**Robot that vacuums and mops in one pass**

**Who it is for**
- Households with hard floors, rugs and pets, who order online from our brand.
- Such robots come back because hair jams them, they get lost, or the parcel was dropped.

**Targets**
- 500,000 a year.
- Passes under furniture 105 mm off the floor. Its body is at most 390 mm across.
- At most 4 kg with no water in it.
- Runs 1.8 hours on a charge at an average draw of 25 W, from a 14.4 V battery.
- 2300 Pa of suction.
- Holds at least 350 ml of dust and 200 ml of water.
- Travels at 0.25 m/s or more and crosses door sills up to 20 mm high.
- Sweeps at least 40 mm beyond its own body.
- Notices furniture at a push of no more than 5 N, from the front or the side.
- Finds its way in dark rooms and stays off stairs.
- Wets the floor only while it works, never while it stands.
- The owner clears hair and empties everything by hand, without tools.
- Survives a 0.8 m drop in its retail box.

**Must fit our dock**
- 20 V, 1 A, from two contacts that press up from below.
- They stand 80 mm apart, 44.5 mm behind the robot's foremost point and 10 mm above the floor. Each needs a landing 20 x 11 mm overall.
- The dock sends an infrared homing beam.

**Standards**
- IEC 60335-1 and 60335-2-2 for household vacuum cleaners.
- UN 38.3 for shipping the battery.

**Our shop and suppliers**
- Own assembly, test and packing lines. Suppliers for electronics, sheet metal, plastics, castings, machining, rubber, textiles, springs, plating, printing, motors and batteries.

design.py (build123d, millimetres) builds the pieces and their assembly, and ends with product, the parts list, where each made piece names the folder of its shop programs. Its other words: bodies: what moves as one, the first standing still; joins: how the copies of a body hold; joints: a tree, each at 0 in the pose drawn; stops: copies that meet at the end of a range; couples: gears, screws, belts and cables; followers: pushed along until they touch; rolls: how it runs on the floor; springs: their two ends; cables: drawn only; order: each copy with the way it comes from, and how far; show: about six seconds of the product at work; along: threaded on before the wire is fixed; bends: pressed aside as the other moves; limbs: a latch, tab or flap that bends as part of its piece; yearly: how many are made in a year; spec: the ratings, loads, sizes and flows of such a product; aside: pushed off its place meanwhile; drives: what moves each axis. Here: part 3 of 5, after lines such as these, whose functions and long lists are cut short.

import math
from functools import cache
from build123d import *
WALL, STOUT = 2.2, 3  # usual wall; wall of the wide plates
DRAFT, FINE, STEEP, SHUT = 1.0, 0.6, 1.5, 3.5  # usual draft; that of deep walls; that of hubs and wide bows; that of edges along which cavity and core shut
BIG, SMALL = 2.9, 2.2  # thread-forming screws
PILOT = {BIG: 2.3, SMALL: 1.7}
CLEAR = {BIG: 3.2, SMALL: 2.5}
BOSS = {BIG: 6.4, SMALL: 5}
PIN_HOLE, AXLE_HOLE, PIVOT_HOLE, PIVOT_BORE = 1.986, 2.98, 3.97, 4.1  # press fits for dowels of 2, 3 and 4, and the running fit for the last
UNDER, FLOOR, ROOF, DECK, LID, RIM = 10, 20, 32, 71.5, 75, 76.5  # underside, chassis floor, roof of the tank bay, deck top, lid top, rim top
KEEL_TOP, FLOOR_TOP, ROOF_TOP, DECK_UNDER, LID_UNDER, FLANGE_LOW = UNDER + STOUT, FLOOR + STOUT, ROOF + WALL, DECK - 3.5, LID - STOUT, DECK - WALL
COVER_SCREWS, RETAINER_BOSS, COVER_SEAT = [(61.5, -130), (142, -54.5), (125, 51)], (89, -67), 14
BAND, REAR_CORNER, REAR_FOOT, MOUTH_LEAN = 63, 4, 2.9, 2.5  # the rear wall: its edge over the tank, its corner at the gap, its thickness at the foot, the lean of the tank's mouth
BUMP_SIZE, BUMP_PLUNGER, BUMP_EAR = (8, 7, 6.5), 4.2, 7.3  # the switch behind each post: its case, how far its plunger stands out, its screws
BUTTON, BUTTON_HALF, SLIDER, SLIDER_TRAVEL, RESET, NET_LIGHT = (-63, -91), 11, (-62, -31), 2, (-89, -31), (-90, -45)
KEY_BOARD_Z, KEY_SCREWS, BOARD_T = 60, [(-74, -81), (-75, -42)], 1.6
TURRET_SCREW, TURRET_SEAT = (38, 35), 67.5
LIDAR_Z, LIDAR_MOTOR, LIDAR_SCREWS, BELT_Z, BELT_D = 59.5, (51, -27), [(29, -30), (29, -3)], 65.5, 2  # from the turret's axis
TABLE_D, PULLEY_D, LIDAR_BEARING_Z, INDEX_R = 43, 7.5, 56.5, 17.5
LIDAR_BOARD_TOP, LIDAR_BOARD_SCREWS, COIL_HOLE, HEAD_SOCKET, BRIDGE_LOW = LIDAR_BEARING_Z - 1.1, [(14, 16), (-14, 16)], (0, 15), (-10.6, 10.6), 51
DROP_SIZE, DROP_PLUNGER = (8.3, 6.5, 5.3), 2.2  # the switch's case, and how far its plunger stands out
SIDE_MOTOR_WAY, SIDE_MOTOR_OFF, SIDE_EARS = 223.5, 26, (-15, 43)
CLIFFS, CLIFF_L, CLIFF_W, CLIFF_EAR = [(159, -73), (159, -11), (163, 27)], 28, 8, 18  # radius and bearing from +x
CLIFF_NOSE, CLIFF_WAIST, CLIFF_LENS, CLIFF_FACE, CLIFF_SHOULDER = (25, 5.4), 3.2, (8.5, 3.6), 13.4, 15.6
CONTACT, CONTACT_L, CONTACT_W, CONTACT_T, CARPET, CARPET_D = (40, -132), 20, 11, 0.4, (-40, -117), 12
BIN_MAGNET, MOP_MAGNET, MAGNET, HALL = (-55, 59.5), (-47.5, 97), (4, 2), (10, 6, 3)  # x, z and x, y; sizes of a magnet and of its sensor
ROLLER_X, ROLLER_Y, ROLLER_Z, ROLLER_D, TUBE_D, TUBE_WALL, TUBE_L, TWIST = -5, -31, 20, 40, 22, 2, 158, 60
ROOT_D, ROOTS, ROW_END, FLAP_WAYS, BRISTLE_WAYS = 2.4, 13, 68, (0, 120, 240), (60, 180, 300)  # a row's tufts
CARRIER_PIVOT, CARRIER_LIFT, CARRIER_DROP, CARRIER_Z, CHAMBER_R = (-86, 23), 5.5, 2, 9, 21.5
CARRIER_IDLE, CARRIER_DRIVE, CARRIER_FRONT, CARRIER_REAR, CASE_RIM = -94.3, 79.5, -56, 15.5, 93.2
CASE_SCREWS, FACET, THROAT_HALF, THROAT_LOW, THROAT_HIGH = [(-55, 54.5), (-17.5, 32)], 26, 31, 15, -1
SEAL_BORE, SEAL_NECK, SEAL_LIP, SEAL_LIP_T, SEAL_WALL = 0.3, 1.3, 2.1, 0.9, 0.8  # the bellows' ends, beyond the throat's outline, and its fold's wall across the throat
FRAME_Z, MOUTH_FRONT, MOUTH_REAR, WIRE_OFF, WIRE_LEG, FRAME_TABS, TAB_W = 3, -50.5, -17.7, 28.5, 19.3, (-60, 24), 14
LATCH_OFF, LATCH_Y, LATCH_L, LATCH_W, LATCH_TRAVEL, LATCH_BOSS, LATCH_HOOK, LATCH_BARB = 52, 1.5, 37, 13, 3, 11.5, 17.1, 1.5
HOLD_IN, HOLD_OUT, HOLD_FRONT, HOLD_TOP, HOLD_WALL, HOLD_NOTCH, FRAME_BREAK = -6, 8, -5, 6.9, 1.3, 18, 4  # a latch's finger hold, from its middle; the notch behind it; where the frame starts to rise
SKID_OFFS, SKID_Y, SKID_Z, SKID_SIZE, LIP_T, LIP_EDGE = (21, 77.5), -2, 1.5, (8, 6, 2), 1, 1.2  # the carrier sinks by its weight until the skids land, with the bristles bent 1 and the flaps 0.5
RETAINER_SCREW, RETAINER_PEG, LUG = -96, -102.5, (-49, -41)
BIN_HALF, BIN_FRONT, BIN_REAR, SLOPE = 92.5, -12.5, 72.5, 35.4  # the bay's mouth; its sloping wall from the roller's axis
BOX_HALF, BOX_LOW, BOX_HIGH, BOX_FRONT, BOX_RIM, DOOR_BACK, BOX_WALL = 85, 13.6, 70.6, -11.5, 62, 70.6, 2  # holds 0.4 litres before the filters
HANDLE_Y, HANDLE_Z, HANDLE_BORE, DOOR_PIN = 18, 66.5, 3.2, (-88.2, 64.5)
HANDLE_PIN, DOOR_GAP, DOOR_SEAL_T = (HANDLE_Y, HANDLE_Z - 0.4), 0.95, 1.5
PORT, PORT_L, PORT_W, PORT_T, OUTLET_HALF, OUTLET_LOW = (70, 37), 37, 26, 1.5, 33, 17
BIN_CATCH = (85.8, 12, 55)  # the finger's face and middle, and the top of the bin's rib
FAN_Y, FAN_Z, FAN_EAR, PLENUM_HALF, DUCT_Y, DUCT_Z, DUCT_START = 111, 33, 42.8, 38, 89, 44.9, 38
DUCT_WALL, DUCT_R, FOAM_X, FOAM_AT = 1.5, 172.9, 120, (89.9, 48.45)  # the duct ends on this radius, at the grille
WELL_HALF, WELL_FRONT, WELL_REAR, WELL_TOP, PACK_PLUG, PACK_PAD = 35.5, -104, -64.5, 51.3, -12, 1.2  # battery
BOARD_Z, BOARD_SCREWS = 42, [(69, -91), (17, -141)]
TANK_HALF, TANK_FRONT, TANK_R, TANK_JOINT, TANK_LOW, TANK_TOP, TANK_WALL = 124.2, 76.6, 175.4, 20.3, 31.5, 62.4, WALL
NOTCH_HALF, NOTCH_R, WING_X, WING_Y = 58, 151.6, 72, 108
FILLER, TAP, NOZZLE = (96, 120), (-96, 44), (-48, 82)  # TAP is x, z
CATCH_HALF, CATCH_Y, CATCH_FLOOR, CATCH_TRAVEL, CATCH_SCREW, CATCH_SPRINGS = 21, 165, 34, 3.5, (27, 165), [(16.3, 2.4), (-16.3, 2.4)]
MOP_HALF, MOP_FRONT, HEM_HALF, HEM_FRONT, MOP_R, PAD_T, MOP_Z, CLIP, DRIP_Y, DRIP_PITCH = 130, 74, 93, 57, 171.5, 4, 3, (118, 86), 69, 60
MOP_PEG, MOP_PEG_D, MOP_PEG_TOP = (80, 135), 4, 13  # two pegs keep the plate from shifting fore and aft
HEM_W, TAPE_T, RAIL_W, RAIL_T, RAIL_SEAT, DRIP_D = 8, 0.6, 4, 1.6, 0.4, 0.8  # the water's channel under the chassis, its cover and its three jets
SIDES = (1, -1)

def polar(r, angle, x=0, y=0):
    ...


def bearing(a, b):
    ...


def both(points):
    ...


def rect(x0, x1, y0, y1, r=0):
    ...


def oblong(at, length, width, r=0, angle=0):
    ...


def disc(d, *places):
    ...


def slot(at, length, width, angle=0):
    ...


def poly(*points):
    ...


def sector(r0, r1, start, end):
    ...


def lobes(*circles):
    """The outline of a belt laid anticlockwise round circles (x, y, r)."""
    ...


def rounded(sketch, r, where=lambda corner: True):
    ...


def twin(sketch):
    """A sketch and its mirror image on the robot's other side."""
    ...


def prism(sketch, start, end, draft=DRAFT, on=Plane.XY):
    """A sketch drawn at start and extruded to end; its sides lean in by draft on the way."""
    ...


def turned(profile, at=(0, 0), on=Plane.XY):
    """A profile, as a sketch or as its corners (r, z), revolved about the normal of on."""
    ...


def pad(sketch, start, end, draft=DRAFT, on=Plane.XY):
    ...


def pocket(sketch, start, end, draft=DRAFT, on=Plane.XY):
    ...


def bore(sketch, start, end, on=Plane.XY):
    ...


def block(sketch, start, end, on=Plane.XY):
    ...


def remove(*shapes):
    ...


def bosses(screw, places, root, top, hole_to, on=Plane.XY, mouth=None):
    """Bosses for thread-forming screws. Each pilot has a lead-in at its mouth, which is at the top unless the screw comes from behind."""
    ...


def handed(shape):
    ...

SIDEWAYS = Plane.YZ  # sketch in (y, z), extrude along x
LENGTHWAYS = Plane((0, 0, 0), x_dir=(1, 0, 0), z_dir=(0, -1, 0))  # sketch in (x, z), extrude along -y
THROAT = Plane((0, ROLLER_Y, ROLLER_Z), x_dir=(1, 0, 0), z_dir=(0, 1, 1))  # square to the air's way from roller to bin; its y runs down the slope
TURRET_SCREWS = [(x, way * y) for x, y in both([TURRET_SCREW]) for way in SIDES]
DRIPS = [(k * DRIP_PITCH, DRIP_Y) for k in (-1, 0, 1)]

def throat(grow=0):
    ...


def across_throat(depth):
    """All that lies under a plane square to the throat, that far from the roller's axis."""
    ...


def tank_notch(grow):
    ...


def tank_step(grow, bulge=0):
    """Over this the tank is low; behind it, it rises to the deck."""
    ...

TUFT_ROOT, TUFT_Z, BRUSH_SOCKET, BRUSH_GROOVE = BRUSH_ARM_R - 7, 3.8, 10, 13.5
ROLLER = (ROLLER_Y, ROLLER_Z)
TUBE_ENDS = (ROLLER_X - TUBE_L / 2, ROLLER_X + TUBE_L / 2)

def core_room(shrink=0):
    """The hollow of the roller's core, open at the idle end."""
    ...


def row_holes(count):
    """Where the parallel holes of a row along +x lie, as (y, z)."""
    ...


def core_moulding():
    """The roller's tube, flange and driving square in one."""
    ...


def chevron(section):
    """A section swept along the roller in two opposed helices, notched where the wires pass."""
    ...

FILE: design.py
def row_section(half, tip_half, tip):
    foot = TUBE_D / 2
    with BuildSketch() as s:
        with BuildLine():
            ThreePointArc(polar(foot, -14), (foot, 0), polar(foot, 14))
            Polyline(polar(foot, 14), (foot + 2.4, half), (tip, tip_half), (tip, -tip_half), (foot + 2.4, -half), polar(foot, -14))
        make_face()
    return s.sketch


def under_row():
    return prism(disc(TUBE_D + 0.5), -TUBE_L, TUBE_L, 0)


def flap_blade():
    """With its flanks drawn on into the core."""
    foot, tip = TUBE_D / 2, ROLLER_D / 2 - 0.5
    flank = [(foot - 1.1, 3.1), (foot + 2.4, 1.2), (tip, 0.8)]
    return chevron(poly(*flank, *[(x, -y) for x, y in flank[::-1]]))


@cache
def make_roller_flap():
    """Moulded onto the core, to which its wide foot bonds."""
    with BuildPart() as flap:
        add(flap_blade())
        remove(core_moulding())
    return flap.part


@cache
def make_bristle_row():
    with BuildPart() as row:
        add(chevron(row_section(1.2, 2, ROLLER_D / 2 - 0.1)))
        add(((prism(disc(ROOT_D + 0.02, *row_holes(ROOTS)), 2, TUBE_D, 0, SIDEWAYS) & under_row()) - core_room()).solids())
    return row.part


MOUTH_ENDS, RAMP = (TUBE_ENDS[0] - 4.5, TUBE_ENDS[1] + 2.9), [(CARRIER_FRONT - 1, 8), (ROLLER_Y - 15, FRAME_Z)]
SKIDS, LIP_REAR, LATCH_TOP = [(ROLLER_X + side * off, SKID_Y) for off in SKID_OFFS for side in SIDES], MOUTH_REAR + 4.5, FRAME_Z + 1.9
DISH_IN, DISH_OUT, DISH_TOP = HOLD_IN - HOLD_WALL, HOLD_OUT + HOLD_WALL, HOLD_TOP + HOLD_WALL  # the finger hold from inside
RIVETS, FLAP_RIVET_Y, LIP_RIVET_Y = [ROLLER_X + (k + 0.5) * WIRE_OFF / 2 for k in range(-6, 6)], MOUTH_FRONT - 2.2, LIP_REAR - 1.8


def frame_section(up):
    return poly(*[(y, z + up) for y, z in RAMP], (FRAME_BREAK, FRAME_Z + up), (CARRIER_REAR + 1, 7.5 + up), (CARRIER_REAR + 1, 20), (CARRIER_FRONT - 1, 20))


def at_latches(sketch):
    """A sketch about the left latch's middle, laid on both."""
    return Pos(ROLLER_X, LATCH_Y) * twin(Pos(LATCH_OFF, 0) * sketch)


def rivets(y, low, high):
    """Countersunk holes in the frame, which the rubber of flap and lip fills as it is moulded on."""
    return [turned([(0, low), (0.7, low), (0.75, high - 0.8), (1.1, high - 0.45), (1.1, high), (0, high)], (x, y)) for x in RIVETS]


def flap_rivets():
    return rivets(FLAP_RIVET_Y, RAMP[0][1] - 2.5, CARRIER_Z)


def lip_rivets():
    return rivets(LIP_RIVET_Y, FRAME_Z + LIP_T, FRAME_Z + 2)


@cache
def make_roller_frame():
    x0, x1 = CARRIER_IDLE - WALL, CARRIER_DRIVE - 0.7
    wire_legs = [(ROLLER_X + side * WIRE_OFF, ROLLER_Y + way * WIRE_LEG) for side in SIDES for way in SIDES]
    tab = Pos(CARRIER_FRONT, CARRIER_Z + WALL + 0.05) * poly((-0.8, -2.8), (0.3, -2.8), (0.3, 0), (1.18, 0), (1.18, 0.4), (0.1, 1.9), (-0.7, 1.9))
    lip = Pos(CARRIER_REAR, CARRIER_Z) * poly((0.02, -1), (1.3, -1), (1.3, 1.9), (0.4, 1.9), (0.02, 1.2))  # keeps the tabs engaged
    well = lambda grow: rect(-LATCH_L / 2 - 5.5 - grow, LATCH_L / 2 + grow, -LATCH_W / 2 - grow, LATCH_W / 2 + grow, 2 + grow)
    dish_in, seat, rear = DISH_IN - LATCH_TRAVEL, DISH_IN - LATCH_SPRING[2], LATCH_W / 2
    with BuildPart() as frame:
        add(prism(frame_section(0), -100, 100, 0, SIDEWAYS) & prism(rect(x0, x1, CARRIER_FRONT - 0.9, CARRIER_REAR + 0.9, 2), CARRIER_Z, 0, DRAFT))
        remove(prism(frame_section(2), -100, 100, 0, SIDEWAYS) & prism(rect(x0 + 1.8, x1 - 1.8, CARRIER_FRONT + 3, CARRIER_REAR - 2, 1) - rect(*MOUTH_ENDS, -60, MOUTH_FRONT - 0.2), CARRIER_Z, 0, DRAFT))
        pad(rect(x0 + 1, x1 - 1, ROLLER_Y + CHAMBER_R + 0.3, ROLLER_Y + CHAMBER_R + 1.7) - rect(-THROAT_HALF - 5, THROAT_HALF + 5, -30, 30), FRAME_Z + 2, CARRIER_Z)
        pad(rect(-THROAT_HALF - 9, THROAT_HALF, 1.8, 3.2), FRAME_Z + 2, CARRIER_Z)
        pad(disc(3.8, *wire_legs[::2]), FRAME_Z + 1.9, CARRIER_Z)
        pad(disc(3.8, *wire_legs[1::2]), FRAME_Z + 3.2, CARRIER_Z)
        pad(oblong((CARRIER_IDLE + 3, ROLLER_Y), 2, 8), FRAME_Z + 2, ROLLER_Z - 6.05)  # holds the bearing cap up
        bore(rect(*MOUTH_ENDS, MOUTH_FRONT, MOUTH_REAR) - Sketch([oblong(at, 4.6, 4.6).face() for at in wire_legs[1::2]]), 0, CARRIER_Z)
        bore(disc(ROLLER_D + 1, ROLLER), *MOUTH_ENDS, SIDEWAYS)
        bore(rect(*MOUTH_ENDS, MOUTH_REAR - 1, LIP_REAR), 0, FRAME_Z + LIP_T)  # seat of the rear lip
        bore(Sketch([oblong(at, SKID_SIZE[0] + 0.4, SKID_SIZE[1] + 0.4, 1.2).face() for at in SKIDS]), 0, SKID_Z + SKID_SIZE[2])
        remove(*flap_rivets(), *lip_rivets())
        # each latch lies sunk in a surround that stands out of the frame's slope, hangs by its washer on two rails, and has its spring in a channel
        add((prism(at_latches(well(1.2)), FRAME_Z, FRAME_Z + 4, -35) & prism(frame_section(0) + rect(FRAME_BREAK, CARRIER_REAR, FRAME_Z, 20), -100, 100, 0, SIDEWAYS)) - prism(frame_section(1), -100, 100, 0, SIDEWAYS))
        block(at_latches(well(1.7)), FRAME_Z + 2, LATCH_TOP + 1.7)
        block(at_latches(rect(-HOLD_NOTCH / 2 - 1.5, HOLD_NOTCH / 2 + 1.5, rear, CARRIER_REAR - LATCH_Y - 1)), HOLD_TOP + 0.6, HOLD_TOP + 1.6)
        block(at_latches(rect(-HOLD_NOTCH / 2 - 1.5, HOLD_NOTCH / 2 + 1.5, rear, rear + 4.5)), FRAME_Z + 3.3, HOLD_TOP + 0.6)
        pad(at_latches(rect(DISH_OUT - 1, LATCH_BOSS + 3, -4.3, 4.3) + rect(seat - 1.6, dish_in, -3.4, 3.4)), LATCH_TOP + 1.7, CARRIER_Z - 0.05)
        bore(at_latches(well(0.25)), 0, LATCH_TOP + 0.05)
        pocket(at_latches(rect(-HOLD_NOTCH / 2, HOLD_NOTCH / 2, 0, 20)), FRAME_Z - 1, HOLD_TOP)  # a finger comes through here from the rear
        bore(at_latches(rect(dish_in, DISH_OUT, -rear - 0.25, rear + 0.25) + rect(0, LATCH_L / 2 + 0.25, -2.65, 2.65) + rect(seat, 0, -1.8, 1.8)), 0, CARRIER_Z)
        for x in FRAME_TABS:
            block(tab, x - TAB_W / 2, x + TAB_W / 2, SIDEWAYS)
            block(lip, x - TAB_W, x + TAB_W, SIDEWAYS)
            pocket(rect(x - TAB_W / 2 - 0.1, x + TAB_W / 2 + 0.1, CARRIER_FRONT + 0.3, CARRIER_FRONT + 1.7), CARRIER_Z + 0.5, 0, -DRAFT)
        socket = poly(*[polar((WIRE_D - WIRE_CRUSH) / math.sqrt(3), angle) for angle in range(0, 360, 60)])  # the round wire crushes its six flats into the free corners
        bore(Sketch([(Pos(*at) * socket).face() for at in wire_legs]), 0, CARRIER_Z)
    return frame.part


@cache
def make_front_flap():
    """Moulded onto the frame's ramp and through it; six tongues give way to crumbs."""
    on_ramp = lambda sketch: Pos(*RAMP[0]) * Rot(0, 0, bearing(*RAMP)) * sketch
    slits = Sketch([rect(ROLLER_X + k * WIRE_OFF - 0.8, ROLLER_X + k * WIRE_OFF + 0.8, MOUTH_FRONT - 1, 0).face() for k in range(-2, 3)])
    with BuildPart() as flap:
        block(on_ramp(poly((3.2, 0), (15, 0), (15, -0.8), (7, -LIP_T - 0.3), (3.9, -LIP_T - 0.3))), MOUTH_ENDS[0] + 0.2, MOUTH_ENDS[1] - 0.2, SIDEWAYS)
        bore(slits, 0, CARRIER_Z)
        add(flap_rivets())
    return flap.part


@cache
def make_rear_lip():
    """Moulded into its seat in the frame and through it. It wipes the floor behind the mouth, so that the roller throws nothing under the mop. Its edge meets the floor as the skids land."""
    front, top = MOUTH_REAR - 0.7, FRAME_Z + LIP_T
    with BuildPart() as lip:
        block(poly((front, top), (LIP_REAR, top), (LIP_REAR, FRAME_Z), (front + 1.4, FRAME_Z), (front + 1.3, LIP_EDGE), (front + 0.5, LIP_EDGE), (front, FRAME_Z)), *MOUTH_ENDS, SIDEWAYS)
        bore(Sketch([oblong((ROLLER_X + side * WIRE_OFF, MOUTH_REAR), WIRE_D + 0.4, 10).face() for side in SIDES]), 0, FRAME_Z)
        add(lip_rivets())
    return lip.part


@cache
def make_skid():
    with BuildPart() as skid:
        block(oblong((0, 0), *SKID_SIZE[:2], 1), 0, SKID_SIZE[2])
    return skid.part


@cache
def make_left_frame_latch():
    """About its middle; it catches toward +x. Its finger hold lies off centre, and is open to the rear."""
    under, hook, half = CARRIER_Z + WALL + 0.05, LATCH_HOOK, LATCH_W / 2
    barb = poly((hook - 2, LATCH_TOP), (hook, LATCH_TOP), (hook, under), (hook + LATCH_BARB, under), (hook + LATCH_BARB, under + 0.7), (hook - 0.3, under + 2.8), (hook - 1.8, under + 2.8))
    with BuildPart() as latch:
        block(oblong((0, 0), LATCH_L, LATCH_W, 2.5), FRAME_Z, LATCH_TOP)
        pad(rect(DISH_IN, DISH_OUT, -half, half), LATCH_TOP, DISH_TOP, FINE)
        bosses(SMALL, [(LATCH_BOSS, 0)], LATCH_TOP, CARRIER_Z, FRAME_Z + 1.1)
        add(prism(barb, -3, 3, 0, LENGTHWAYS) & prism(rect(0, 30, -2.5, 2.5), LATCH_TOP, 20, FINE))
        block(oblong((0, LATCH_Z), 1.6, 1.6), DISH_IN + 0.1, DISH_IN - 4.5, SIDEWAYS)  # the spring sits on this
        pocket(rect(HOLD_IN, HOLD_OUT, HOLD_FRONT, LATCH_W, 2.5), FRAME_Z, HOLD_TOP, 3)
        bore(poly((-14.5, 0), (-10.5, -2.3), (-10.5, 2.3)), FRAME_Z, FRAME_Z + 0.3)  # an arrow shows the way to open
    return latch.part


@cache
def make_right_frame_latch():
    return handed(make_left_frame_latch())


LATCH_SPRING, LATCH_Z = (3.2, 0.35, 8.7), LATCH_TOP + 1.8  # outside, wire, fitted length; its axis


@cache
def make_latch_spring():
    with BuildPart() as spring:
        block(disc(LATCH_SPRING[0]) - disc(LATCH_SPRING[0] - 2 * LATCH_SPRING[1]), 0, LATCH_SPRING[2])
    return spring.part


WIRE_D, WIRE_BEND, WIRE_UP, WIRE_Z, WIRE_CRUSH = 1.2, 1.5, 5.3, 2.1, 0.1


@cache
def make_guard_wire():
    with BuildPart() as wire:
        with BuildLine(Plane.YZ) as path:
            FilletPolyline((-WIRE_LEG, WIRE_BEND + WIRE_UP), (-WIRE_LEG, 0), (WIRE_LEG, 0), (WIRE_LEG, WIRE_BEND + WIRE_UP), radius=WIRE_BEND)
        with BuildSketch(Plane((0, -WIRE_LEG, WIRE_BEND + WIRE_UP))):
            Circle(WIRE_D / 2)
        sweep(path=path.line)
    return wire.part


@cache
def make_throat_seal():
    """A bellows of one thin fold in soft silicone, so that the carrier floats, with the throat's own axes. Each end is a grommet, buttoned into the carrier's facet and the bay's slope. Its wall of 11.7 spans the 9.6 of the lowest float."""
    high, fold, root = SLOPE - FACET, 5.6, SEAL_BORE + SEAL_WALL
    with BuildPart() as seal:
        for face, way in ((0, -1), (high, 1)):
            block(throat(3), face, face - way)
            block(throat(SEAL_NECK), face, face + way * WALL)
            block(throat(SEAL_LIP), face + way * WALL, face + way * (WALL + SEAL_LIP_T))
        for wall, mode in ((0, Mode.ADD), (SEAL_WALL, Mode.SUBTRACT)):
            for start in (1, high - 1):
                add(prism(throat(root - wall), start, high / 2, -math.degrees(math.atan2(fold - root, high / 2 - 1))), mode=mode)
        bore(throat(SEAL_BORE), -5, high + 5)
    return seal.part


@cache
def make_carrier_retainer():
    with BuildPart() as retainer:
        block(rect(-4.6, 4.6, RETAINER_PEG - 3.5, RETAINER_BOSS[1] + 3.3, 3), FLOOR - WALL, FLOOR)
        block(disc(3, (0, RETAINER_PEG)), FLOOR, FLOOR + 2)
        bosses(BIG, [(0, RETAINER_BOSS[1])], FLOOR - WALL, COVER_SEAT, FLOOR + 1)
        bore(disc(CLEAR[BIG], (0, RETAINER_SCREW)), 0, 30)
    return retainer.part


# ---- Bin and air path ----
def box_room(inset, start, end):
    """The bin's box, drawn from its rim at the rear toward the front."""
    shape = prism(rect(-BOX_HALF + inset, BOX_HALF - inset, BOX_LOW + inset, BOX_HIGH - inset, 4 - inset), -start, -end, FINE, LENGTHWAYS)
    step = prism(rect(-100, 100, HANDLE_Z - 3.2 - inset, 90) + rect(-30 - inset, 30 + inset, HANDLE_Z - 8 - inset, 90, 2 + inset), 13, 4 - inset, DRAFT, LENGTHWAYS)
    grip = prism(rect(-30 - inset, 30 + inset, HANDLE_Z - 7.8 - inset, 90, 2 + inset), 5, -8 - inset, DRAFT, LENGTHWAYS)
    return shape - across_throat(SLOPE + WALL + 1.5 + inset) - step - grip


BIN_SLOPE, FLAP_ROOT, FLAP_OPEN, FLAP_T = SLOPE + WALL + 1.5 + BOX_WALL, THROAT_HIGH - 2, 55, 0.8  # the inside of the sloping wall
FLAP_HINGE, FLAP_STUD = THROAT.from_local_coords((0, FLAP_ROOT, BIN_SLOPE + FLAP_T / 2)), THROAT.from_local_coords((0, FLAP_ROOT - 3.8, BIN_SLOPE))
STUD_PITCH, STUD_SIZE, STUD_BARB = 24, (5, 2), 0.6


def flap_studs(barb):
    """They lie along the bin's own draw."""
    return prism(Sketch([slot((k * STUD_PITCH, FLAP_STUD.Z), STUD_SIZE[0] + 2 * barb, STUD_SIZE[1]).face() for k in (-1, 0, 1)]), -FLAP_STUD.Y - 3, -BOX_FRONT, 0, LENGTHWAYS)


@cache
def make_bin():
    with BuildPart() as box:
        add(box_room(0, BOX_RIM, BOX_FRONT))
        pad(twin(rect(BOX_HALF - 1.5, BOX_HALF + 0.9, HANDLE_Z - 3.5, HANDLE_Z + 2.4)), -BOX_RIM, -HANDLE_Y + 4, FINE, LENGTHWAYS)  # pads for the handle's pins
        pad(twin(rect(BOX_HALF - 1.5, BIN_CATCH[0] + 0.55, BIN_CATCH[2] - 2.2, BIN_CATCH[2] + 0.5)), -BOX_RIM, 5 - BIN_CATCH[1], FINE, LENGTHWAYS)  # ribs for the chassis fingers
        pad(twin(rect(29, 31, KEEL_TOP, BOX_LOW + 1)), -BOX_RIM, -36, FINE, LENGTHWAYS)  # feet
        for z in (BOX_LOW + 4, BOX_HIGH - 12):  # knuckles of the door
            block(lobes((*DOOR_PIN, 2.7), (DOOR_PIN[0] + 1.5, BOX_RIM - 4, 2.6)) - rect(-BOX_HALF - 0.2, 0, BOX_RIM, 80), z, z + 3)
        block(poly((BOX_HALF - 1, 52), (BOX_HALF + 0.7, 52), (BOX_HALF + 0.7, 52.6), (BOX_HALF - 1, 57)), 36, 46)  # catch of the door's latch
        remove(box_room(BOX_WALL, BOX_RIM, BOX_FRONT + BOX_WALL) - prism(disc(MAGNET[0] + 3, BIN_MAGNET), -BOX_FRONT, -BOX_FRONT - MAGNET[1] - 1.5, DRAFT, LENGTHWAYS))
        bore(disc(MAGNET[0] + 0.06, BIN_MAGNET), -BOX_FRONT, -BOX_FRONT - MAGNET[1], LENGTHWAYS)
        bore(throat(), SLOPE, SLOPE + 8, THROAT)
        remove(flap_studs(0))
        bore(disc(AXLE_HOLE, HANDLE_PIN), -100, 100, SIDEWAYS)
        bore(disc(PIN_HOLE, DOOR_PIN), 0, 90)
    return box.part


@cache
def make_bin_flap():
    """Lies over the inlet, and hangs on three barbed studs that are pulled through the bin's wall. The air lifts it, and it falls shut when the blower stops."""
    layer = lambda start, end: prism(rect(-50, 50, -30, 30), BIN_SLOPE + start, BIN_SLOPE + end, 0, THROAT)
    with BuildPart() as flap:
        block(rect(-THROAT_HALF - 2, THROAT_HALF + 2, FLAP_ROOT - 6.6, THROAT_LOW + 2, 2), BIN_SLOPE, BIN_SLOPE + FLAP_T, THROAT)
        add((flap_studs(0) & layer(FLAP_T / 2, -BOX_WALL)).solids())
        add((flap_studs(STUD_BARB) & layer(-BOX_WALL, -BOX_WALL - 1.1)).solids())
    return flap.part


FILTER_PLAY = 0.4  # filter and screen are this much smaller all round than their pocket
FILTER_HALF, FILTER_LOW, FILTER_HIGH, FILTER_FRONT, FILTER_REAR, SCREEN_TAB, SCREEN_TAB_W = BOX_HALF - 4.6, BOX_LOW + 4.6, BOX_HIGH - 4.6, 57, 65, 0.7, 8


def door_outline(inset):
    return rect(-BOX_HALF + inset, BOX_HALF - inset, BOX_LOW + inset, BOX_HIGH - inset, 4 - inset)


def filter_outline(inset):
    return rect(-FILTER_HALF + inset, FILTER_HALF - inset, FILTER_LOW + inset, FILTER_HIGH - inset, 1)


def screen_window():
    return rect(-SCREEN_TAB_W / 2 - 0.2, SCREEN_TAB_W / 2 + 0.2, FILTER_FRONT - 2.05, FILTER_FRONT - 0.45)


@cache
def make_door_gasket():
    """Squeezed by 37% on the bin's rim."""
    with BuildPart() as gasket:
        block(door_outline(0) - door_outline(BOX_WALL + 0.4), 0, DOOR_SEAL_T)
    return gasket.part


@cache
def make_bin_door():
    with BuildPart() as door:
        pad(door_outline(0), -BOX_RIM - DOOR_GAP, -DOOR_BACK, DRAFT, LENGTHWAYS)
        pad(door_outline(BOX_WALL + 0.45), -BOX_RIM - DOOR_GAP, -FILTER_FRONT + 2, DRAFT, LENGTHWAYS)
        pocket(rect(-FILTER_HALF - 0.05, FILTER_HALF + 0.05, FILTER_LOW - 0.05, FILTER_HIGH + 0.05, 1), -FILTER_FRONT + 2, -FILTER_REAR, FINE, LENGTHWAYS)
        pocket(rect(-FILTER_HALF + 1, FILTER_HALF - 1, FILTER_LOW - 1.4 + 2, FILTER_HIGH - 1, 1), -FILTER_REAR, -DOOR_BACK + 1.8, DRAFT, LENGTHWAYS)
        bore(rect(-OUTLET_HALF + 1, OUTLET_HALF - 1, FILTER_LOW + 1, FAN_Z - 2.5, 2), -60, -80, LENGTHWAYS)
        for z, way in ((FILTER_LOW, 1), (FILTER_HIGH, -1)):  # ramps and windows for the screen's tabs
            block(poly(*[(FILTER_FRONT - 2 + y, z + way * up) for y, up in ((0.4, -1.9), (-1.7, -1.9), (-1.7, -0.9), (-0.7, -0.1), (0.4, -0.1))]), -6.5, 6.5, SIDEWAYS)
        bore(screen_window(), 0, 90)
        for z in (BOX_LOW + 7.2, BOX_HIGH - 15.2):
            block(lobes((*DOOR_PIN, 2.7), (-BOX_HALF + 0.2, DOOR_PIN[1] + 2, 2)), z, z + 3)
        block(poly((BOX_HALF - 1, DOOR_BACK - 2), (BOX_HALF + 2.5, DOOR_BACK - 2), (BOX_HALF + 2.6, DOOR_BACK - 4), (BOX_HALF - 1, DOOR_BACK - 4)), 37, 45)
        pad(rect(BOX_HALF + 1.1, BOX_HALF + 2.6, 37, 45), 4 - DOOR_BACK, -47, FINE, LENGTHWAYS)  # the latch, and its barb under a window
        block(poly((BOX_HALF + 1.5, 47.2), (BOX_HALF + 0.1, 51), (BOX_HALF + 0.1, 51.9), (BOX_HALF + 1.5, 51.9)), 38.6, 43.4)
        bore(rect(BOX_HALF - 0.2, BOX_HALF + 1.1, DOOR_BACK - 4, 80), 38.5, 43.5)
        bore(disc(2.1, DOOR_PIN), 0, 90)
    return door.part


@cache
def make_bin_handle():
    out, low, high = BIN_HALF - 1.2, HANDLE_Z - 3, HANDLE_Z + 3.4
    ring = lambda inset: rect(-out + inset, out - inset, BOX_FRONT + inset, HANDLE_Y + 3 - inset, 3 - inset) - rect(-BOX_HALF - 0.8 - inset, BOX_HALF + 0.8 + inset, -4.6 - inset, 40, 1 + inset)
    with BuildPart() as handle:
        pad(ring(0), low, high)
        pocket(ring(1.7) & rect(-100, 100, -30, HANDLE_Y - 5), low, high - 2)
        bore(disc(HANDLE_BORE, HANDLE_PIN), -100, 100, SIDEWAYS)
    return handle.part


@cache
def make_inlet_gasket():
    with BuildPart() as gasket:
        block(throat(6) - throat(SEAL_LIP + 0.3), 0, 2.1)
    return gasket.part


OUTLET_SEAL = (OUTLET_HALF + 4.5, OUTLET_LOW - 3.5, FAN_Z + 3)  # half width, foot, top


@cache
def make_outlet_gasket():
    half, low, high = OUTLET_SEAL
    with BuildPart() as gasket:
        block(rect(-half, half, low, high, 3) - rect(-half + 4, half - 4, low + 4, high - 4, 1), 0, 2)
    return gasket.part


@cache
def make_fan_plate():
    """Roof of the plenum under the blower; its upright wall closes the notch in the bin bay."""
    with BuildPart() as plate:
        block((rect(-PLENUM_HALF - WALL, PLENUM_HALF + WALL, TANK_FRONT - 1.2, 160) & disc(2 * (NOTCH_R - 3.7))) + disc(8, *both([(FAN_EAR, FAN_Y)])) + rect(-OUTLET_HALF, OUTLET_HALF, BIN_REAR - 0.4, TANK_FRONT), FAN_Z - 2, FAN_Z)
        pad(rect(-OUTLET_HALF, OUTLET_HALF, BIN_REAR - 0.4, BIN_REAR + 2.2), FAN_Z, DECK_UNDER - 0.2, FINE)
        bore(disc(34, (0, FAN_Y)) + disc(CLEAR[BIG], *both([(FAN_EAR, FAN_Y)])), 0, 60)
    return plate.part


DUCT_SECTIONS = [(DUCT_START + 0.7, 78.7, 99.3, 36.7, 53.1), (95, 78.1, 99.9, 36.1, 53.7), (FOAM_X - 1, 77.8, 102, 35.85, 61), (131, 77.6, 102.2, 35.7, 61.2), (174, 44, 102.7, 35.2, 61.7)]  # inside: x, front, rear, floor, roof


def duct_room(grow):
    """Ruled from each section to the next."""
    sections = [(SIDEWAYS.offset(x).location * rect(front - grow, rear + grow, floor - grow, roof + grow, 1 + grow)).face() for x, front, rear, floor, roof in DUCT_SECTIONS]
    walls = [Face.make_surface_from_curves(*pair) for a, b in zip(sections, sections[1:]) for pair in zip(a.edges(), b.edges())]
    return Solid(Shell([sections[0], *walls, sections[-1]])).fix()


@cache
def make_exhaust_duct():
    """Pressed onto the blower's spout, it leads over the tank's bay and widens to two fields of the left grille, which keeps it on."""
    with BuildPart() as duct:
        add(duct_room(DUCT_WALL))
        remove(duct_room(0))
        add(prism(disc(2 * DUCT_R), 0, DECK, 0), mode=Mode.INTERSECT)
    return duct.part


@cache
def make_exhaust_foam():
    """The muffler, cut oversize and squeezed into the duct ahead of its flare, so that the air can't push it out."""
    with BuildPart() as foam:
        block(oblong((0, 0), 27, 28, 2), 0, 10)
    return foam.part


# ---- Lidar, about its axis ----
@cache
def make_lidar_base():
    top, motor_screws = LIDAR_Z + 2, [(LIDAR_MOTOR[0] + side * 8.5, LIDAR_MOTOR[1]) for side in SIDES]
    with BuildPart() as base:
        block(rect(-TURRET_SCREW[0] - 4, TURRET_SCREW[0] + 4, -TURRET_SCREW[1] - 4, TURRET_SCREW[1] + 4, 4) + lobes((*LIDAR_MOTOR, 12.5), (30, -22, 14)), LIDAR_Z, top)
        pad(disc(23), LIDAR_Z, LIDAR_BOARD_TOP)
        bosses(SMALL, LIDAR_BOARD_SCREWS, LIDAR_Z, LIDAR_BOARD_TOP, top + 0.1)
        bosses(SMALL, TURRET_SCREWS, top, TURRET_SEAT, top - 0.5)
        remove(turned([(0, 50), (7.8, 50), (8, LIDAR_BEARING_Z), (9.47, LIDAR_BEARING_Z), (9.47, LIDAR_BEARING_Z + 2.9), (9.52, top - 1.4), (9.9, top + 0.1), (0, top + 0.1)]))  # seat of a 6800 bearing
        bore(disc(6.1, LIDAR_MOTOR) + disc(2.2, *motor_screws) + disc(CLEAR[BIG], *both(LIDAR_SCREWS)) + oblong((-INDEX_R, 0), 8.1, 4.1) + disc(3, COIL_HOLE), LIDAR_Z, top)
    return base.part


TABLE_TOP, HEAD_HIGH, HEAD_SCREWS = BELT_Z + 1.2, 21, both([(8.3, 0)])


@cache
def make_lidar_turntable():
    r = TABLE_D / 2
    with BuildPart() as table:
        add(turned([(2.8, LIDAR_BEARING_Z + 1.4), (4.8, LIDAR_BEARING_Z + 1.4), (5.01, LIDAR_BEARING_Z + 2.1), (5.01, LIDAR_BEARING_Z + 5), (6.1, LIDAR_BEARING_Z + 5), (6.2, BELT_Z - 0.8), (r - 1.6, BELT_Z - 0.8),
                    (r - 1.6, BELT_Z - 2.2), (r + 1.5, BELT_Z - 2.2), (r + 1.5, BELT_Z - 1.2), (r, BELT_Z - 1.1), (r, TABLE_TOP), (3, TABLE_TOP)]))
        block(Sketch([sector(INDEX_R - 0.5, INDEX_R + 0.5, a, a + (6 if a == 0 else 12)).face() for a in range(0, 360, 24)]), BELT_Z - 0.8, BELT_Z - 3.2)  # toothed ring; the narrow tooth marks zero
        block(disc(1.9, (0, 12), (0, -12)), TABLE_TOP, TABLE_TOP + 2.5)
        bore(disc(2.2, *HEAD_SCREWS) + disc(2.8, HEAD_SOCKET), BELT_Z - 0.8, TABLE_TOP)
    return table.part


PULLEY_OUT, PULLEY_LOW, PULLEY_HIGH, PULLEY_BORE = 10, -3, 1.8, 2


@cache
def make_lidar_pulley():
    """About the belt's plane."""
    with BuildPart() as pulley:
        block(disc(PULLEY_OUT) - disc(PULLEY_BORE), PULLEY_LOW, PULLEY_HIGH)
        groove = slot((PULLEY_D / 2 + 2, 0), 4, BELT_D)
        remove(Solid.revolve((Plane.XZ * groove).face(), 360, Axis.Z))
    return pulley.part


# ---- Tank and mop ----
def tank_plan(inset):
    return (disc(2 * (TANK_R - inset)) & rect(-TANK_HALF + inset, TANK_HALF - inset, TANK_FRONT + inset, 200)) - tank_notch(inset)

def catch_pocket(grow):
    return rect(-CATCH_HALF - grow, CATCH_HALF + grow, CATCH_Y - 2 - grow, 190)


CATCH_SEAT, FILL_LEVEL, TAP_D = TANK_TOP - 4, 42, 7.1
TONGUE_W, TONGUE_H, DIRECTOR = 1, 1.2, 0.4  # step joint of the tank's weld, and the ridge on its tongue that melts into the shell


@cache
def make_tank_shell():
    with BuildPart() as shell:
        pad(tank_plan(0), TANK_JOINT, TANK_TOP, FINE)
        block(twin(rect(TANK_HALF - 1, TANK_HALF + 3, TANK_FRONT, 112)), TANK_JOINT, TANK_JOINT + 2)  # rails
        pocket(tank_step(0.9, 0.5), TANK_TOP, TANK_LOW, STEEP)
        pocket(catch_pocket(0), TANK_TOP, CATCH_FLOOR, FINE)
        pocket(rect(-CATCH_SCREW[0] - 5, CATCH_SCREW[0] + 5, CATCH_Y - 5, 171.5, 1), TANK_TOP, CATCH_SEAT)
        bore(slot(FILLER, 36, 15), TANK_TOP - 1, TANK_TOP)
        room = prism(tank_plan(TANK_WALL), TANK_JOINT, TANK_TOP - TANK_WALL - 0.2, FINE)
        room -= prism(tank_step(0.9 + TANK_WALL, 0.5), TANK_TOP, TANK_LOW - TANK_WALL, STEEP)
        room -= prism(catch_pocket(TANK_WALL), TANK_TOP, CATCH_FLOOR - TANK_WALL, FINE)
        room -= prism(rect(-CATCH_SCREW[0] - 7, CATCH_SCREW[0] + 7, CATCH_Y - 7, 190), TANK_TOP, CATCH_SEAT - TANK_WALL)
        room -= prism(disc(BOSS[SMALL], *both([CATCH_SCREW])), TANK_TOP, CATCH_SEAT - 7)
        remove(room)
        bore(tank_plan(TANK_WALL - TONGUE_W), TANK_JOINT, TANK_JOINT + TONGUE_H)  # rebate for the tray's tongue
        pad(twin(rect(CATCH_HALF - 2.2, CATCH_HALF + 0.5, 171.4, 173.2)), CATCH_FLOOR, CATCH_SEAT, FINE)  # guides of the latch
        bore(disc(PILOT[SMALL], *both([CATCH_SCREW])), CATCH_SEAT - 5.6, CATCH_SEAT)
        mouth = (FILLER[0] + 6, FILLER[1])
        pad((disc(17, mouth) + rect(mouth[0] - 6, mouth[0] + 6, WING_Y + 2.5, mouth[1])) - disc(13.6, mouth), TANK_TOP - TANK_WALL - 0.2, FILL_LEVEL, FINE)  # the collar traps air over 240 ml of water
        bore(disc(12, mouth), TANK_TOP - 4, TANK_TOP)
        bore(disc(TAP_D, TAP), -WING_Y + 1, -WING_Y - 4, LENGTHWAYS)
    return shell.part


@cache
def make_tank_tray():
    keel = lambda inset: turned([(0, UNDER + inset), (TANK_R - 7 - inset / 2, UNDER + inset), (TANK_R - inset, TANK_JOINT - 2.5 + inset / 2), (TANK_R + 0.3 - inset, 30), (0, 30)])
    sockets = lambda grow: twin(rect(CLIP[0] - 11 - grow, CLIP[0] + 3 + grow, 70, CLIP[1] + 9 + grow))
    with BuildPart() as tray:
        add(prism(tank_plan(0), TANK_JOINT, UNDER, FINE) & keel(0))
        remove((prism(tank_plan(TANK_WALL), TANK_JOINT, UNDER, FINE) & keel(TANK_WALL)) - prism(sockets(2), UNDER, TANK_JOINT - 0.2, FINE))
        block(tank_plan(TANK_WALL - TONGUE_W) - tank_plan(TANK_WALL), TANK_JOINT, TANK_JOINT + TONGUE_H)
        pad(tank_plan(TANK_WALL - TONGUE_W + 0.15) - tank_plan(TANK_WALL - 0.15), TANK_JOINT + TONGUE_H, TANK_JOINT + TONGUE_H + DIRECTOR, 35)
        pad(twin(slot(MOP_PEG, MOP_PEG_D + 7, MOP_PEG_D + 4.3)), UNDER + WALL, MOP_PEG_TOP + 2.5)
        pocket(twin(slot(MOP_PEG, MOP_PEG_D + 3, MOP_PEG_D + 0.3)), UNDER, MOP_PEG_TOP + 0.5)
        pocket(twin(rect(CLIP[0] - 11, CLIP[0] + 0.75, 70, CLIP[1] + 9)), UNDER, TANK_JOINT - 2.2, FINE)
        pocket(twin(rect(CLIP[0] - 3, CLIP[0] + 2.4, UNDER + 4.4, TANK_JOINT - 2.1)), -TANK_FRONT, -CLIP[1] - 8, FINE, LENGTHWAYS)  # ledges for the mop's clips
    return tray.part


def catch_window():
    return rect(-11, 11, CATCH_FLOOR + CATCH_TRAVEL + 3.5, CATCH_SEAT - 2.5, 2)


@cache
def make_tank_latch():
    """About x = 0 and the latch's y; its hook stands behind the rear wall. A fingertip goes into its window, presses the sill down and pulls the tank by it."""
    low, top = CATCH_FLOOR + CATCH_TRAVEL, CATCH_SEAT
    with BuildPart() as latch:
        pad(rect(-CATCH_HALF + 0.5, CATCH_HALF - 0.5, -1.5, 6.1, 1) + rect(-CATCH_HALF + 3, CATCH_HALF - 3, 0, 8.6, 1), low, top, FINE)
        pocket(rect(-12.2, 12.2, 0.1, 6.6, 1) + disc(5.4, *CATCH_SPRINGS), low, top - 2, FINE)
        bore(catch_window(), -6, -9, LENGTHWAYS)
        add(prism(poly((3.8, top), (8.05, top), (7.95, BAND + 2.2), (6.9, BAND + 2.2), (3.9, BAND - 0.5)), -9, 9, 0, SIDEWAYS) & prism(rect(-8, 8, 0, 10), top, DECK))
    return latch.part


@cache
def make_latch_keeper():
    with BuildPart() as keeper:
        block(rect(-CATCH_SCREW[0] - 4.6, CATCH_SCREW[0] + 4.6, -4.6, 6, 1) - rect(-8.5, 8.5, 3.4, 9), 0, 2)
        bore(disc(CLEAR[SMALL], *both([(CATCH_SCREW[0], 0)])), 0, 2)
    return keeper.part


CATCH_SPRING = (4.6, 0.4, CATCH_SEAT - 2 - CATCH_FLOOR)  # outside, wire, fitted length


@cache
def make_tank_latch_spring():
    with BuildPart() as spring:
        block(disc(CATCH_SPRING[0]) - disc(CATCH_SPRING[0] - 2 * CATCH_SPRING[1]), 0, CATCH_SPRING[2])
    return spring.part


@cache
def make_filler_plug():
    with BuildPart() as plug:
        block(slot((0, 0), 35, 14.4), 0, 1.2)
        add(turned([(0, 0), (6.25, 0), (6.25, -2.05), (6.6, -2.4), (6.6, -3), (5.5, -4.5), (4, -4.5), (4.2, -0.4), (0, -0.4)], (6, 0)))
        bore(disc(0.6, (6, 0)), -1, 2)  # lets air in as the pump draws; too fine for water to run out
    return plug.part


def mop_plan(inset):
    body = disc(2 * (MOP_R - inset)) & rect(-MOP_HALF + inset, MOP_HALF - inset, MOP_FRONT + inset, 200, 12 - inset)
    return body + rect(-HEM_HALF + inset, HEM_HALF - inset, HEM_FRONT + inset, 100, 2.5 - inset / 2)


MOP_TOP, CLIP_HALF, CLIP_BARB = MOP_Z + WALL, 7.4, UNDER + 4.55


def at_mop_clips(profile, grow=0):
    """A profile (x, z) on each side, as wide as the clip, which tapers."""
    return prism(twin(profile), -70, -100, 0, LENGTHWAYS) & prism(rect(-200, 200, CLIP[1] - CLIP_HALF - grow, CLIP[1] + CLIP_HALF + grow), MOP_Z, 20, SHUT)


@cache
def make_mop_plate():
    with BuildPart() as plate:
        block(mop_plan(0), MOP_Z, MOP_TOP)
        pad((mop_plan(0.5) - mop_plan(2)) & rect(-200, 200, MOP_FRONT + 9, 200), MOP_TOP, UNDER - 0.05)
        block(disc(11, *DRIPS) - disc(8, *DRIPS), MOP_TOP, MOP_TOP + 1.5)  # a cup under each jet
        block(disc(MAGNET[0] + 3, MOP_MAGNET) - disc(MAGNET[0] + 0.06, MOP_MAGNET), MOP_TOP, MOP_TOP + MAGNET[1])
        add([turned([(0, MOP_TOP), (MOP_PEG_D / 2, MOP_TOP), (MOP_PEG_D / 2 - 0.08, MOP_PEG_TOP - 1), (1.2, MOP_PEG_TOP), (0, MOP_PEG_TOP)], at) for at in both([MOP_PEG])])
        x, barb = CLIP[0], CLIP_BARB
        clip = poly((x - 1, MOP_Z + 1), (x + 0.6, MOP_Z + 1), (x + 0.52, barb), (x + 1.4, barb), (x + 1.4, barb + 0.5), (x + 0.3, barb + 2.6), (x - 0.85, barb + 2.6))
        add(at_mop_clips(clip).solids())
        bore(twin(rect(x + 0.6, x + 2.2, CLIP[1] - CLIP_HALF, CLIP[1] + CLIP_HALF)) + disc(4, *DRIPS), 0, MOP_TOP)
    return plate.part


@cache
def make_mop_pad():
    """Its pile is 1 thicker than the room under the plate, and is drawn that far into it. So squeezed it wipes with about 5 N, of the 12 that the wheel arms' stops can give up."""
    with BuildPart() as cloth:
        block(mop_plan(1) & rect(-200, 200, HEM_FRONT + 1 + HEM_W, 200), 0, PAD_T)
    return cloth.part


@cache
def make_pad_hem():
    with BuildPart() as hem:
        block(rect(1 - HEM_HALF, HEM_HALF - 1, HEM_FRONT + 1, HEM_FRONT + 1 + HEM_W), 0, MOP_Z - 0.5)
    return hem.part


# ---- Boards, bare ----
SOCKETS = {  # on the main board: series, ways, place, angle; a spare way keeps a lead from the socket next to its own
    "battery": ("XH", 8, (-9.5, -121), 0), "fan": ("XH", 4, (52, -113), 0), "roller": ("XH", 2, (81, -89), 0), "dock": ("XH", 2, (-47, -148), 0),
    "left wheel": ("PH", 7, (69, -113), 0), "right wheel": ("PH", 7, (-69, -113), 0), "left cliffs": ("PH", 6, (62, -141), 0), "right cliffs": ("PH", 6, (-62, -141), 0),
    "lidar": ("PH", 8, (24, -113), 0), "keys": ("PH", 6, (-66, -104), 0),
    "left wall": ("PH", 4, (83.5, -116), 90), "right wall": ("PH", 4, (-83.5, -116), 90), "carpet": ("PH", 4, (-47, -92), 90), "presence": ("PH", 5, (-56, -88), 0),
    "left bumper": ("PH", 2, (67, -132), 0), "right bumper": ("PH", 2, (-67, -132), 0),
    "left brush": ("PH", 2, (83.5, -103), 90), "right brush": ("PH", 2, (-83.5, -103), 90), "pump": ("PH", 3, (-54, -113), 0), "speaker": ("PH", 2, (-45, -113), 0)}
SERIES = {"PH": (2, 4.5, 8), "XH": (2.5, 5.75, 9.8)}  # JST: pitch, width, height with the plug in
BOARD_TOP, KEY_TOP, SLIDE_SWITCH, KEY_SOCKET, WALL_SOCKET = BOARD_Z + BOARD_T, KEY_BOARD_Z + BOARD_T, (SLIDER[0] - SLIDER_TRAVEL / 2, SLIDER[1]), (-71, -65), (0, -23)
LIDAR_SOCKET = (0, 23.5)


def main_board_outline():
    plan = rect(-88, 88, -154, -84) - rect(-39, 39, -108, -80) - twin(poly((73, -123), (90, -123), (90, -160), (54, -160), (54, -154), (73, -144)))
    return rounded(plan, 1.5) - disc(CLEAR[BIG], *both(BOARD_SCREWS))


def key_board_outline():
    return rounded(rect(-80, -56.5, -99, -24) + rect(-97, -70, -50, -24), 1.5) - disc(CLEAR[SMALL], *KEY_SCREWS)


def wall_board_outline():
    """About its screw; it looks toward +x, and a peg in the notch keeps it from turning."""
    return rect(-6.5, 10.5, -28, 11, 1.5) - disc(CLEAR[SMALL]) - rect(-2.1, 0.1, 6.4, 13, 0.5)


def lidar_board_outline():
    return rect(-18, 18, -6, 28, 1.5) - disc(CLEAR[SMALL], *LIDAR_BOARD_SCREWS)


def bare_board(outline):
    with BuildPart() as board:
        block(outline, 0, BOARD_T)
    return board.part


@cache
def make_main_board():
    return bare_board(main_board_outline())


@cache
def make_key_board():
    return bare_board(key_board_outline() - Pos(*SLIDE_SWITCH) * disc(1.5, *both([(4.1, 0)])))  # holes for the legs of the slide switch


@cache
def make_wall_board():
    return bare_board(wall_board_outline())


@cache
def make_lidar_board():
    return bare_board(lidar_board_outline())


@cache
def make_filter_sponge():
    with BuildPart() as sponge:
        block(rect(-FILTER_HALF, FILTER_HALF, FILTER_LOW, FILTER_HIGH, 2), 0, 2)
    return sponge.part


@cache
def make_battery_pad():
    with BuildPart() as cushion:
        block(oblong((0, 0), 44, 14, 2), 0, PACK_PAD)
    return cushion.part


HEADS = {2.9: (5.5, 2.4), 2.2: (4.2, 1.8), 2.5: (5, 2.1), 2: (4, 1.6)}  # pan heads: across, high


@cache
def make_screw(d, length):
    r, high = HEADS[d][0] / 2, HEADS[d][1]
    point = [(0.1 * d, -length), (d / 2, 0.8 * d - length)] if d in PILOT else [(0.38 * d, -length), (d / 2, 0.12 * d - length)]
    with BuildPart() as screw:
        add(turned([(0, -length), *point, (d / 2, 0), (r, 0), (r, 0.55 * high), (0.64 * r, high), (0, high)]))
        bore(rect(-0.5 * r, 0.5 * r, -0.1 * d, 0.1 * d) + rect(-0.1 * d, 0.1 * d, -0.5 * r, 0.5 * r), 0.45 * high, high)
    return screw.part


@cache
def make_dowel(d, length):
    with BuildPart() as dowel:
        block(disc(d), 0, length)
        chamfer(dowel.edges().filter_by(GeomType.CIRCLE), d / 10)
    return dowel.part


@cache
def make_ring(inside, outside, width):
    """A washer, a coil, or one ring of a ball bearing."""
    with BuildPart() as ring:
        block(disc(outside) - disc(inside), 0, width)
    return ring.part


@cache
def make_grip_ring():
    with BuildPart() as ring:
        block(sector(1.9, 2.35, 30, 330), 0, 0.45)
    return ring.part


def motor_can(d, length, boss, boss_high, shaft, screw, pitch, tabs):
    """A brushed motor behind z = 0, with its screws and its terminals along x."""
    with BuildPart() as can:
        add(turned([(0, -length), (d / 2 - 0.5, -length), (d / 2 - 0.5, 2.5 - length), (d / 2, 2.5 - length), (d / 2, -0.8), (d / 2 - 0.8, 0), (boss / 2, 0), (boss / 2, boss_high), (0, boss_high)]))
        block(twin(oblong((d / 3, 0), 0.5, 2.6)), -length, -length - tabs)
        bore(disc(shaft + 0.04), -length, boss_high)
        bore(disc(screw, *both([(pitch / 2, 0)])), -3, 0)
    return can.part


def motor_shaft(d, start, end):
    with BuildPart() as shaft:
        block(disc(d), start, end)
        chamfer(shaft.edges().group_by(Axis.Z)[-1], 0.2)
    return shaft.part


@cache
def make_wheel_motor():
    with BuildPart() as motor:
        add(motor_can(32, 19.5, 6.5, 1.5, 2, 2, 15, 1.3))
        block(disc(28) - disc(15), -20, -21)  # the encoder's board, with its Hall sensor and its socket
        block(oblong((0, -9.5), 3, 2) + oblong((0, 11.5), 10, 4), -21, -23)
    return motor.part


@cache
def make_wheel_rotor():
    with BuildPart() as rotor:
        add(motor_shaft(2, -23, 9))
        block(disc(13), -20.5, -23)  # eight-pole magnet
    return rotor.part


@cache
def make_roller_motor():
    return motor_can(27.7, 37.8, 10, 2, 2.3, 2.5, 16, 2.6)


@cache
def make_roller_rotor():
    return motor_shaft(2.3, -37.8, 13.4)


@cache
def make_lidar_motor():
    return motor_can(24.4, 12.3, 6, 1.2, 2, 2, 17, 2.5)


@cache
def make_lidar_rotor():
    with BuildPart() as rotor:
        add(motor_shaft(PULLEY_BORE, -12.3, 7.8))
        block(disc(PULLEY_BORE + 0.02), 3.2, 7.4)  # knurled
    return rotor.part


@cache
def make_side_gearmotor():
    """About its output, on the chassis floor; the motor lies toward +x."""
    ears = [(reach, 0) for reach in SIDE_EARS]
    with BuildPart() as unit:
        block(lobes((0, 0, 9.5), (SIDE_MOTOR_OFF, 0, 12.6)), 0, 12)
        block(lobes((*ears[0], 3), (*ears[1], 3)), 0, 1.5)
        block(disc(24.4, (SIDE_MOTOR_OFF, 0)), 12, 24.3)
        block(Sketch([oblong((SIDE_MOTOR_OFF, way * 8), 2.6, 0.5).face() for way in SIDES]), 24.3, 26.5)
        block(disc(12), 0, -5.5)
        bore(disc(8.1), -6, 8)
        bore(disc(CLEAR[SMALL], *ears), 0, 2)
    return unit.part


@cache
def make_side_output():
    with BuildPart() as output:
        block(disc(8), 16 - FLOOR_TOP, 7.95)
        block(oblong((0, 0), 5, 5), 16 - FLOOR_TOP, BRUSH_SOCKET - 2 - FLOOR_TOP)
        chamfer(output.faces().sort_by(Axis.Z)[0].edges(), 0.6)
        bore(disc(9) - oblong((0, 0), 4.2, 4.2), BRUSH_GROOVE - FLOOR_TOP, BRUSH_GROOVE + 1.5 - FLOOR_TOP)
    return output.part


@cache
def make_blower():
    """About its axis, on the fan plate. It draws from below and blows toward +x."""
    mouth, spout = (DUCT_Y - FAN_Y, DUCT_Z - FAN_Z), lambda wall: oblong((DUCT_Y - FAN_Y, DUCT_Z - FAN_Z), 20.7 - 2 * wall, 16.5 - 2 * wall, 1)
    with BuildPart() as blower:
        block(lobes((2, 2, 30), (-2, 1, 32), (0, -1, 33.5)), 0, mouth[1] + 9.2)
        block(oblong(mouth, 23, 18.4, 2), 0, DUCT_START, SIDEWAYS)
        block(spout(0), DUCT_START, DUCT_START + 6, SIDEWAYS)
        block(slot((0, 0), 2 * FAN_EAR + 8, 8), 0, 2)
        block(disc(40) + oblong((20, -8), 10, 10), 20, 26)
        bore(lobes((2, 2, 28), (-2, 1, 30), (0, -1, 31.5)), 2, mouth[1] + 7.2)
        bore(spout(1.2), 0, DUCT_START + 6, SIDEWAYS)
        bore(disc(30) + disc(CLEAR[BIG], *both([(FAN_EAR, 0)])), 0, 2)
        bore(disc(3.06), 10, 25)
    return blower.part


@cache
def make_impeller():
    blade = poly(polar(13, 0), polar(20, 26), polar(27, 46), polar(27, 43.5), polar(20, 22.5), polar(13, -5))
    with BuildPart() as impeller:
        block(disc(54) - disc(28), 2.8, 3.8)
        block(Sketch([(Rot(0, 0, angle) * blade).face() for angle in range(0, 360, 40)]), 3.8, 11)
        add(turned([(0, 7), (3, 7), (8, 11), (27, 11), (27, 12.2), (12, 12.2), (12, 18.5), (1.5, 18.5), (1.5, 24.95), (0, 24.95)]))
    return impeller.part


@cache
def make_lidar_head():
    """On the turntable; its foot is the belt's upper flange. It looks toward -y."""
    eyes = disc(11, (6.5, 14)) + disc(7, (-7.5, 14))
    with BuildPart() as head:
        block(disc(46), 0, 1.2)
        block(rect(-16, 16, -14, 16, 3), 1.2, HEAD_HIGH)
        block(eyes, 14, 22, LENGTHWAYS)
        bore(disc(9, (6.5, 14)) + disc(5, (-7.5, 14)), 21, 22, LENGTHWAYS)
        bore(disc(2, (0, 12), (0, -12), *HEAD_SCREWS), 0, 4.5)
        bore(disc(3.2) + disc(4, HEAD_SOCKET), 0, 3)  # the lamp that sends its readings down the spindle; the socket of its coil
    return head.part


@cache
def make_lidar_belt():
    with BuildPart() as belt:
        path = lobes((0, 0, (TABLE_D + BELT_D) / 2), (*LIDAR_MOTOR, (PULLEY_D + BELT_D) / 2)).wire()
        with BuildSketch(Plane(path @ 0, z_dir=path % 0)):
            Circle(BELT_D / 2)
        sweep(path=path)
    return belt.part


@cache
def make_index_barrier():
    with BuildPart() as barrier:
        block(oblong((0, 0), 8, 4), -1.5, 2.4)
        block(twin(rect(0.8, 2.1, -2, 2)), 2.4, 4.8)
    return barrier.part


@cache
def make_bumper_switch():
    """On the chassis floor, behind the face from which its plunger stands toward -y."""
    wide, deep, high = BUMP_SIZE
    with BuildPart() as case:
        block(rect(-wide / 2, wide / 2, 0, deep), 0, high)
        block(slot((0, deep / 2), 2 * BUMP_EAR + 5.6, 5.6), 0, 1.5)
        block(twin(rect(1, 2.2, deep, deep + 2.6)), high / 2 - 0.25, high / 2 + 0.25)
        bore(disc(CLEAR[SMALL], *both([(BUMP_EAR, deep / 2)])), 0, 2)
        bore(disc(2.5, (0, high / 2)), 0, 1 - deep, LENGTHWAYS)
    return case.part


@cache
def make_bumper_plunger():
    return motor_shaft(2.4, -1.8, BUMP_PLUNGER)


@cache
def make_magnet():
    with BuildPart() as magnet:
        block(disc(MAGNET[0]), 0, MAGNET[1])
    return magnet.part


@cache
def make_hall_switch():
    with BuildPart() as sensor:
        block(oblong((0, 0), *HALL[:2], 0.5), 0, HALL[2])
    return sensor.part


CLIFF_TOP = 28


@cache
def make_cliff_sensor():
    """On the chassis floor, with its ear toward +x. Its nose is waisted between lamp and receiver, each of which has a sunk lens."""
    face, shoulder, (length, width) = CLIFF_FACE - FLOOR_TOP, CLIFF_SHOULDER - FLOOR_TOP, CLIFF_NOSE
    waist = poly((-1.3, CLIFF_WAIST / 2), (1.3, CLIFF_WAIST / 2), (3.5, width / 2 + 0.5), (-3.5, width / 2 + 0.5))
    eyes = both([(length / 4 + 0.6, 0)])
    with BuildPart() as sensor:
        block(oblong((0, 0), CLIFF_L, CLIFF_W, 1.5), shoulder, CLIFF_TOP - FLOOR_TOP)
        block(oblong((0, 0), length, width, 1.5) - waist - Rot(0, 0, 180) * waist, face, shoulder)
        block(slot((CLIFF_EAR - 3, 0), 12, 5.6), 0, 1.5)
        bore(disc(CLEAR[SMALL], (CLIFF_EAR, 0)), 0, 2)
        pocket(Sketch([oblong(at, *CLIFF_LENS, 1).face() for at in eyes]), face, face + 1.4, 10)
        add([turned(disc(4, (0, face + 2.5)) & rect(0, 2, face, face + 1.5), at) & prism(disc(3, at), face, shoulder, 0) for at in eyes])
    return sensor.part


@cache
def make_carpet_sensor():
    with BuildPart() as sensor:
        block(disc(CARPET_D), 0, 12)
        bore(disc(CARPET_D - 2.5), 0, 0.8)
    return sensor.part


@cache
def make_drop_switch():
    """Behind the face from which its plunger stands."""
    wide, deep, high = DROP_SIZE
    with BuildPart() as case:
        block(oblong((0, 0), wide, high), 0, -deep)
        block(twin(rect(1, 2.2, -0.25, 0.25)), -deep, -deep - 2.6)
        bore(disc(1.9), 0, -3.4)
    return case.part


@cache
def make_drop_plunger():
    return motor_shaft(1.8, -1, DROP_PLUNGER)


@cache
def make_tact_switch():
    with BuildPart() as body:
        block(oblong((0, 0), 6, 6), 0, 3.5)
        block(twin(oblong((3.75, 2.25), 1.5, 0.7) + oblong((3.75, -2.25), 1.5, 0.7)), 0, 0.3)
        bore(disc(3.7), 2.45, 4)
    return body.part


@cache
def make_tact_stem():
    return motor_shaft(3.5, 2.7, 9.5)


@cache
def make_slide_switch():
    with BuildPart() as body:
        block(oblong((0, 0), 8.6, 4.3), 0, 4.4)
        bore(oblong((0, 0), 2 + SLIDER_TRAVEL, 2.2), 3.4, 5)
    return body.part


@cache
def make_slide_lever():
    with BuildPart() as lever:
        block(oblong((SLIDER_TRAVEL / 2, 0), 2, 2), 3.45, DECK - 1.5 - KEY_TOP)
    return lever.part


@cache
def make_socket(series, ways):
    """A JST header with its keyed plug in it."""
    pitch, width, high = SERIES[series]
    with BuildPart() as socket:
        block(oblong((0, 0), pitch * (ways + 0.95), width), 0, high - 2)
        block(oblong((0, 0), pitch * (ways + 0.4), width - 1.2), high - 2, high)
        bore(oblong((0, -width / 2), pitch * (ways - 1), 1), 2, high - 2)
    return socket.part


@cache
def make_speaker():
    with BuildPart() as speaker:
        add(turned([(0, -5), (6.75, -5), (6.75, -3.1), (11, -3.1), (11.4, -1.1), (14, -1.1), (14, 0), (12, 0), (11.2, -0.5), (4.9, -1.8), (0, -0.6)]))
        block(oblong((0, 8.9), 5, 3.6), -3.1, -3.8)
    return speaker.part


@cache
def make_battery():
    """Four 18650 cells, two by two, and their protection board in a sleeve."""
    with BuildPart() as pack:
        block(rect(-18.75, 18.75, 0, 37.5, 9), -34.9, 34.9, SIDEWAYS)
        block(rect(-18.75, -12, 8, 34.5, 1), -26, 26, SIDEWAYS)
        block(oblong((PACK_PLUG, -15.4), 22.4, 5.75), 34.5, 39.5)  # its socket with the lead's plug, which comes out of the well with the pack
    return pack.part


BARB, HOSE, HOSE_ARCH = 3.5, (5, 3), 63  # barbs; the hose's outside and bore; the height of its arch
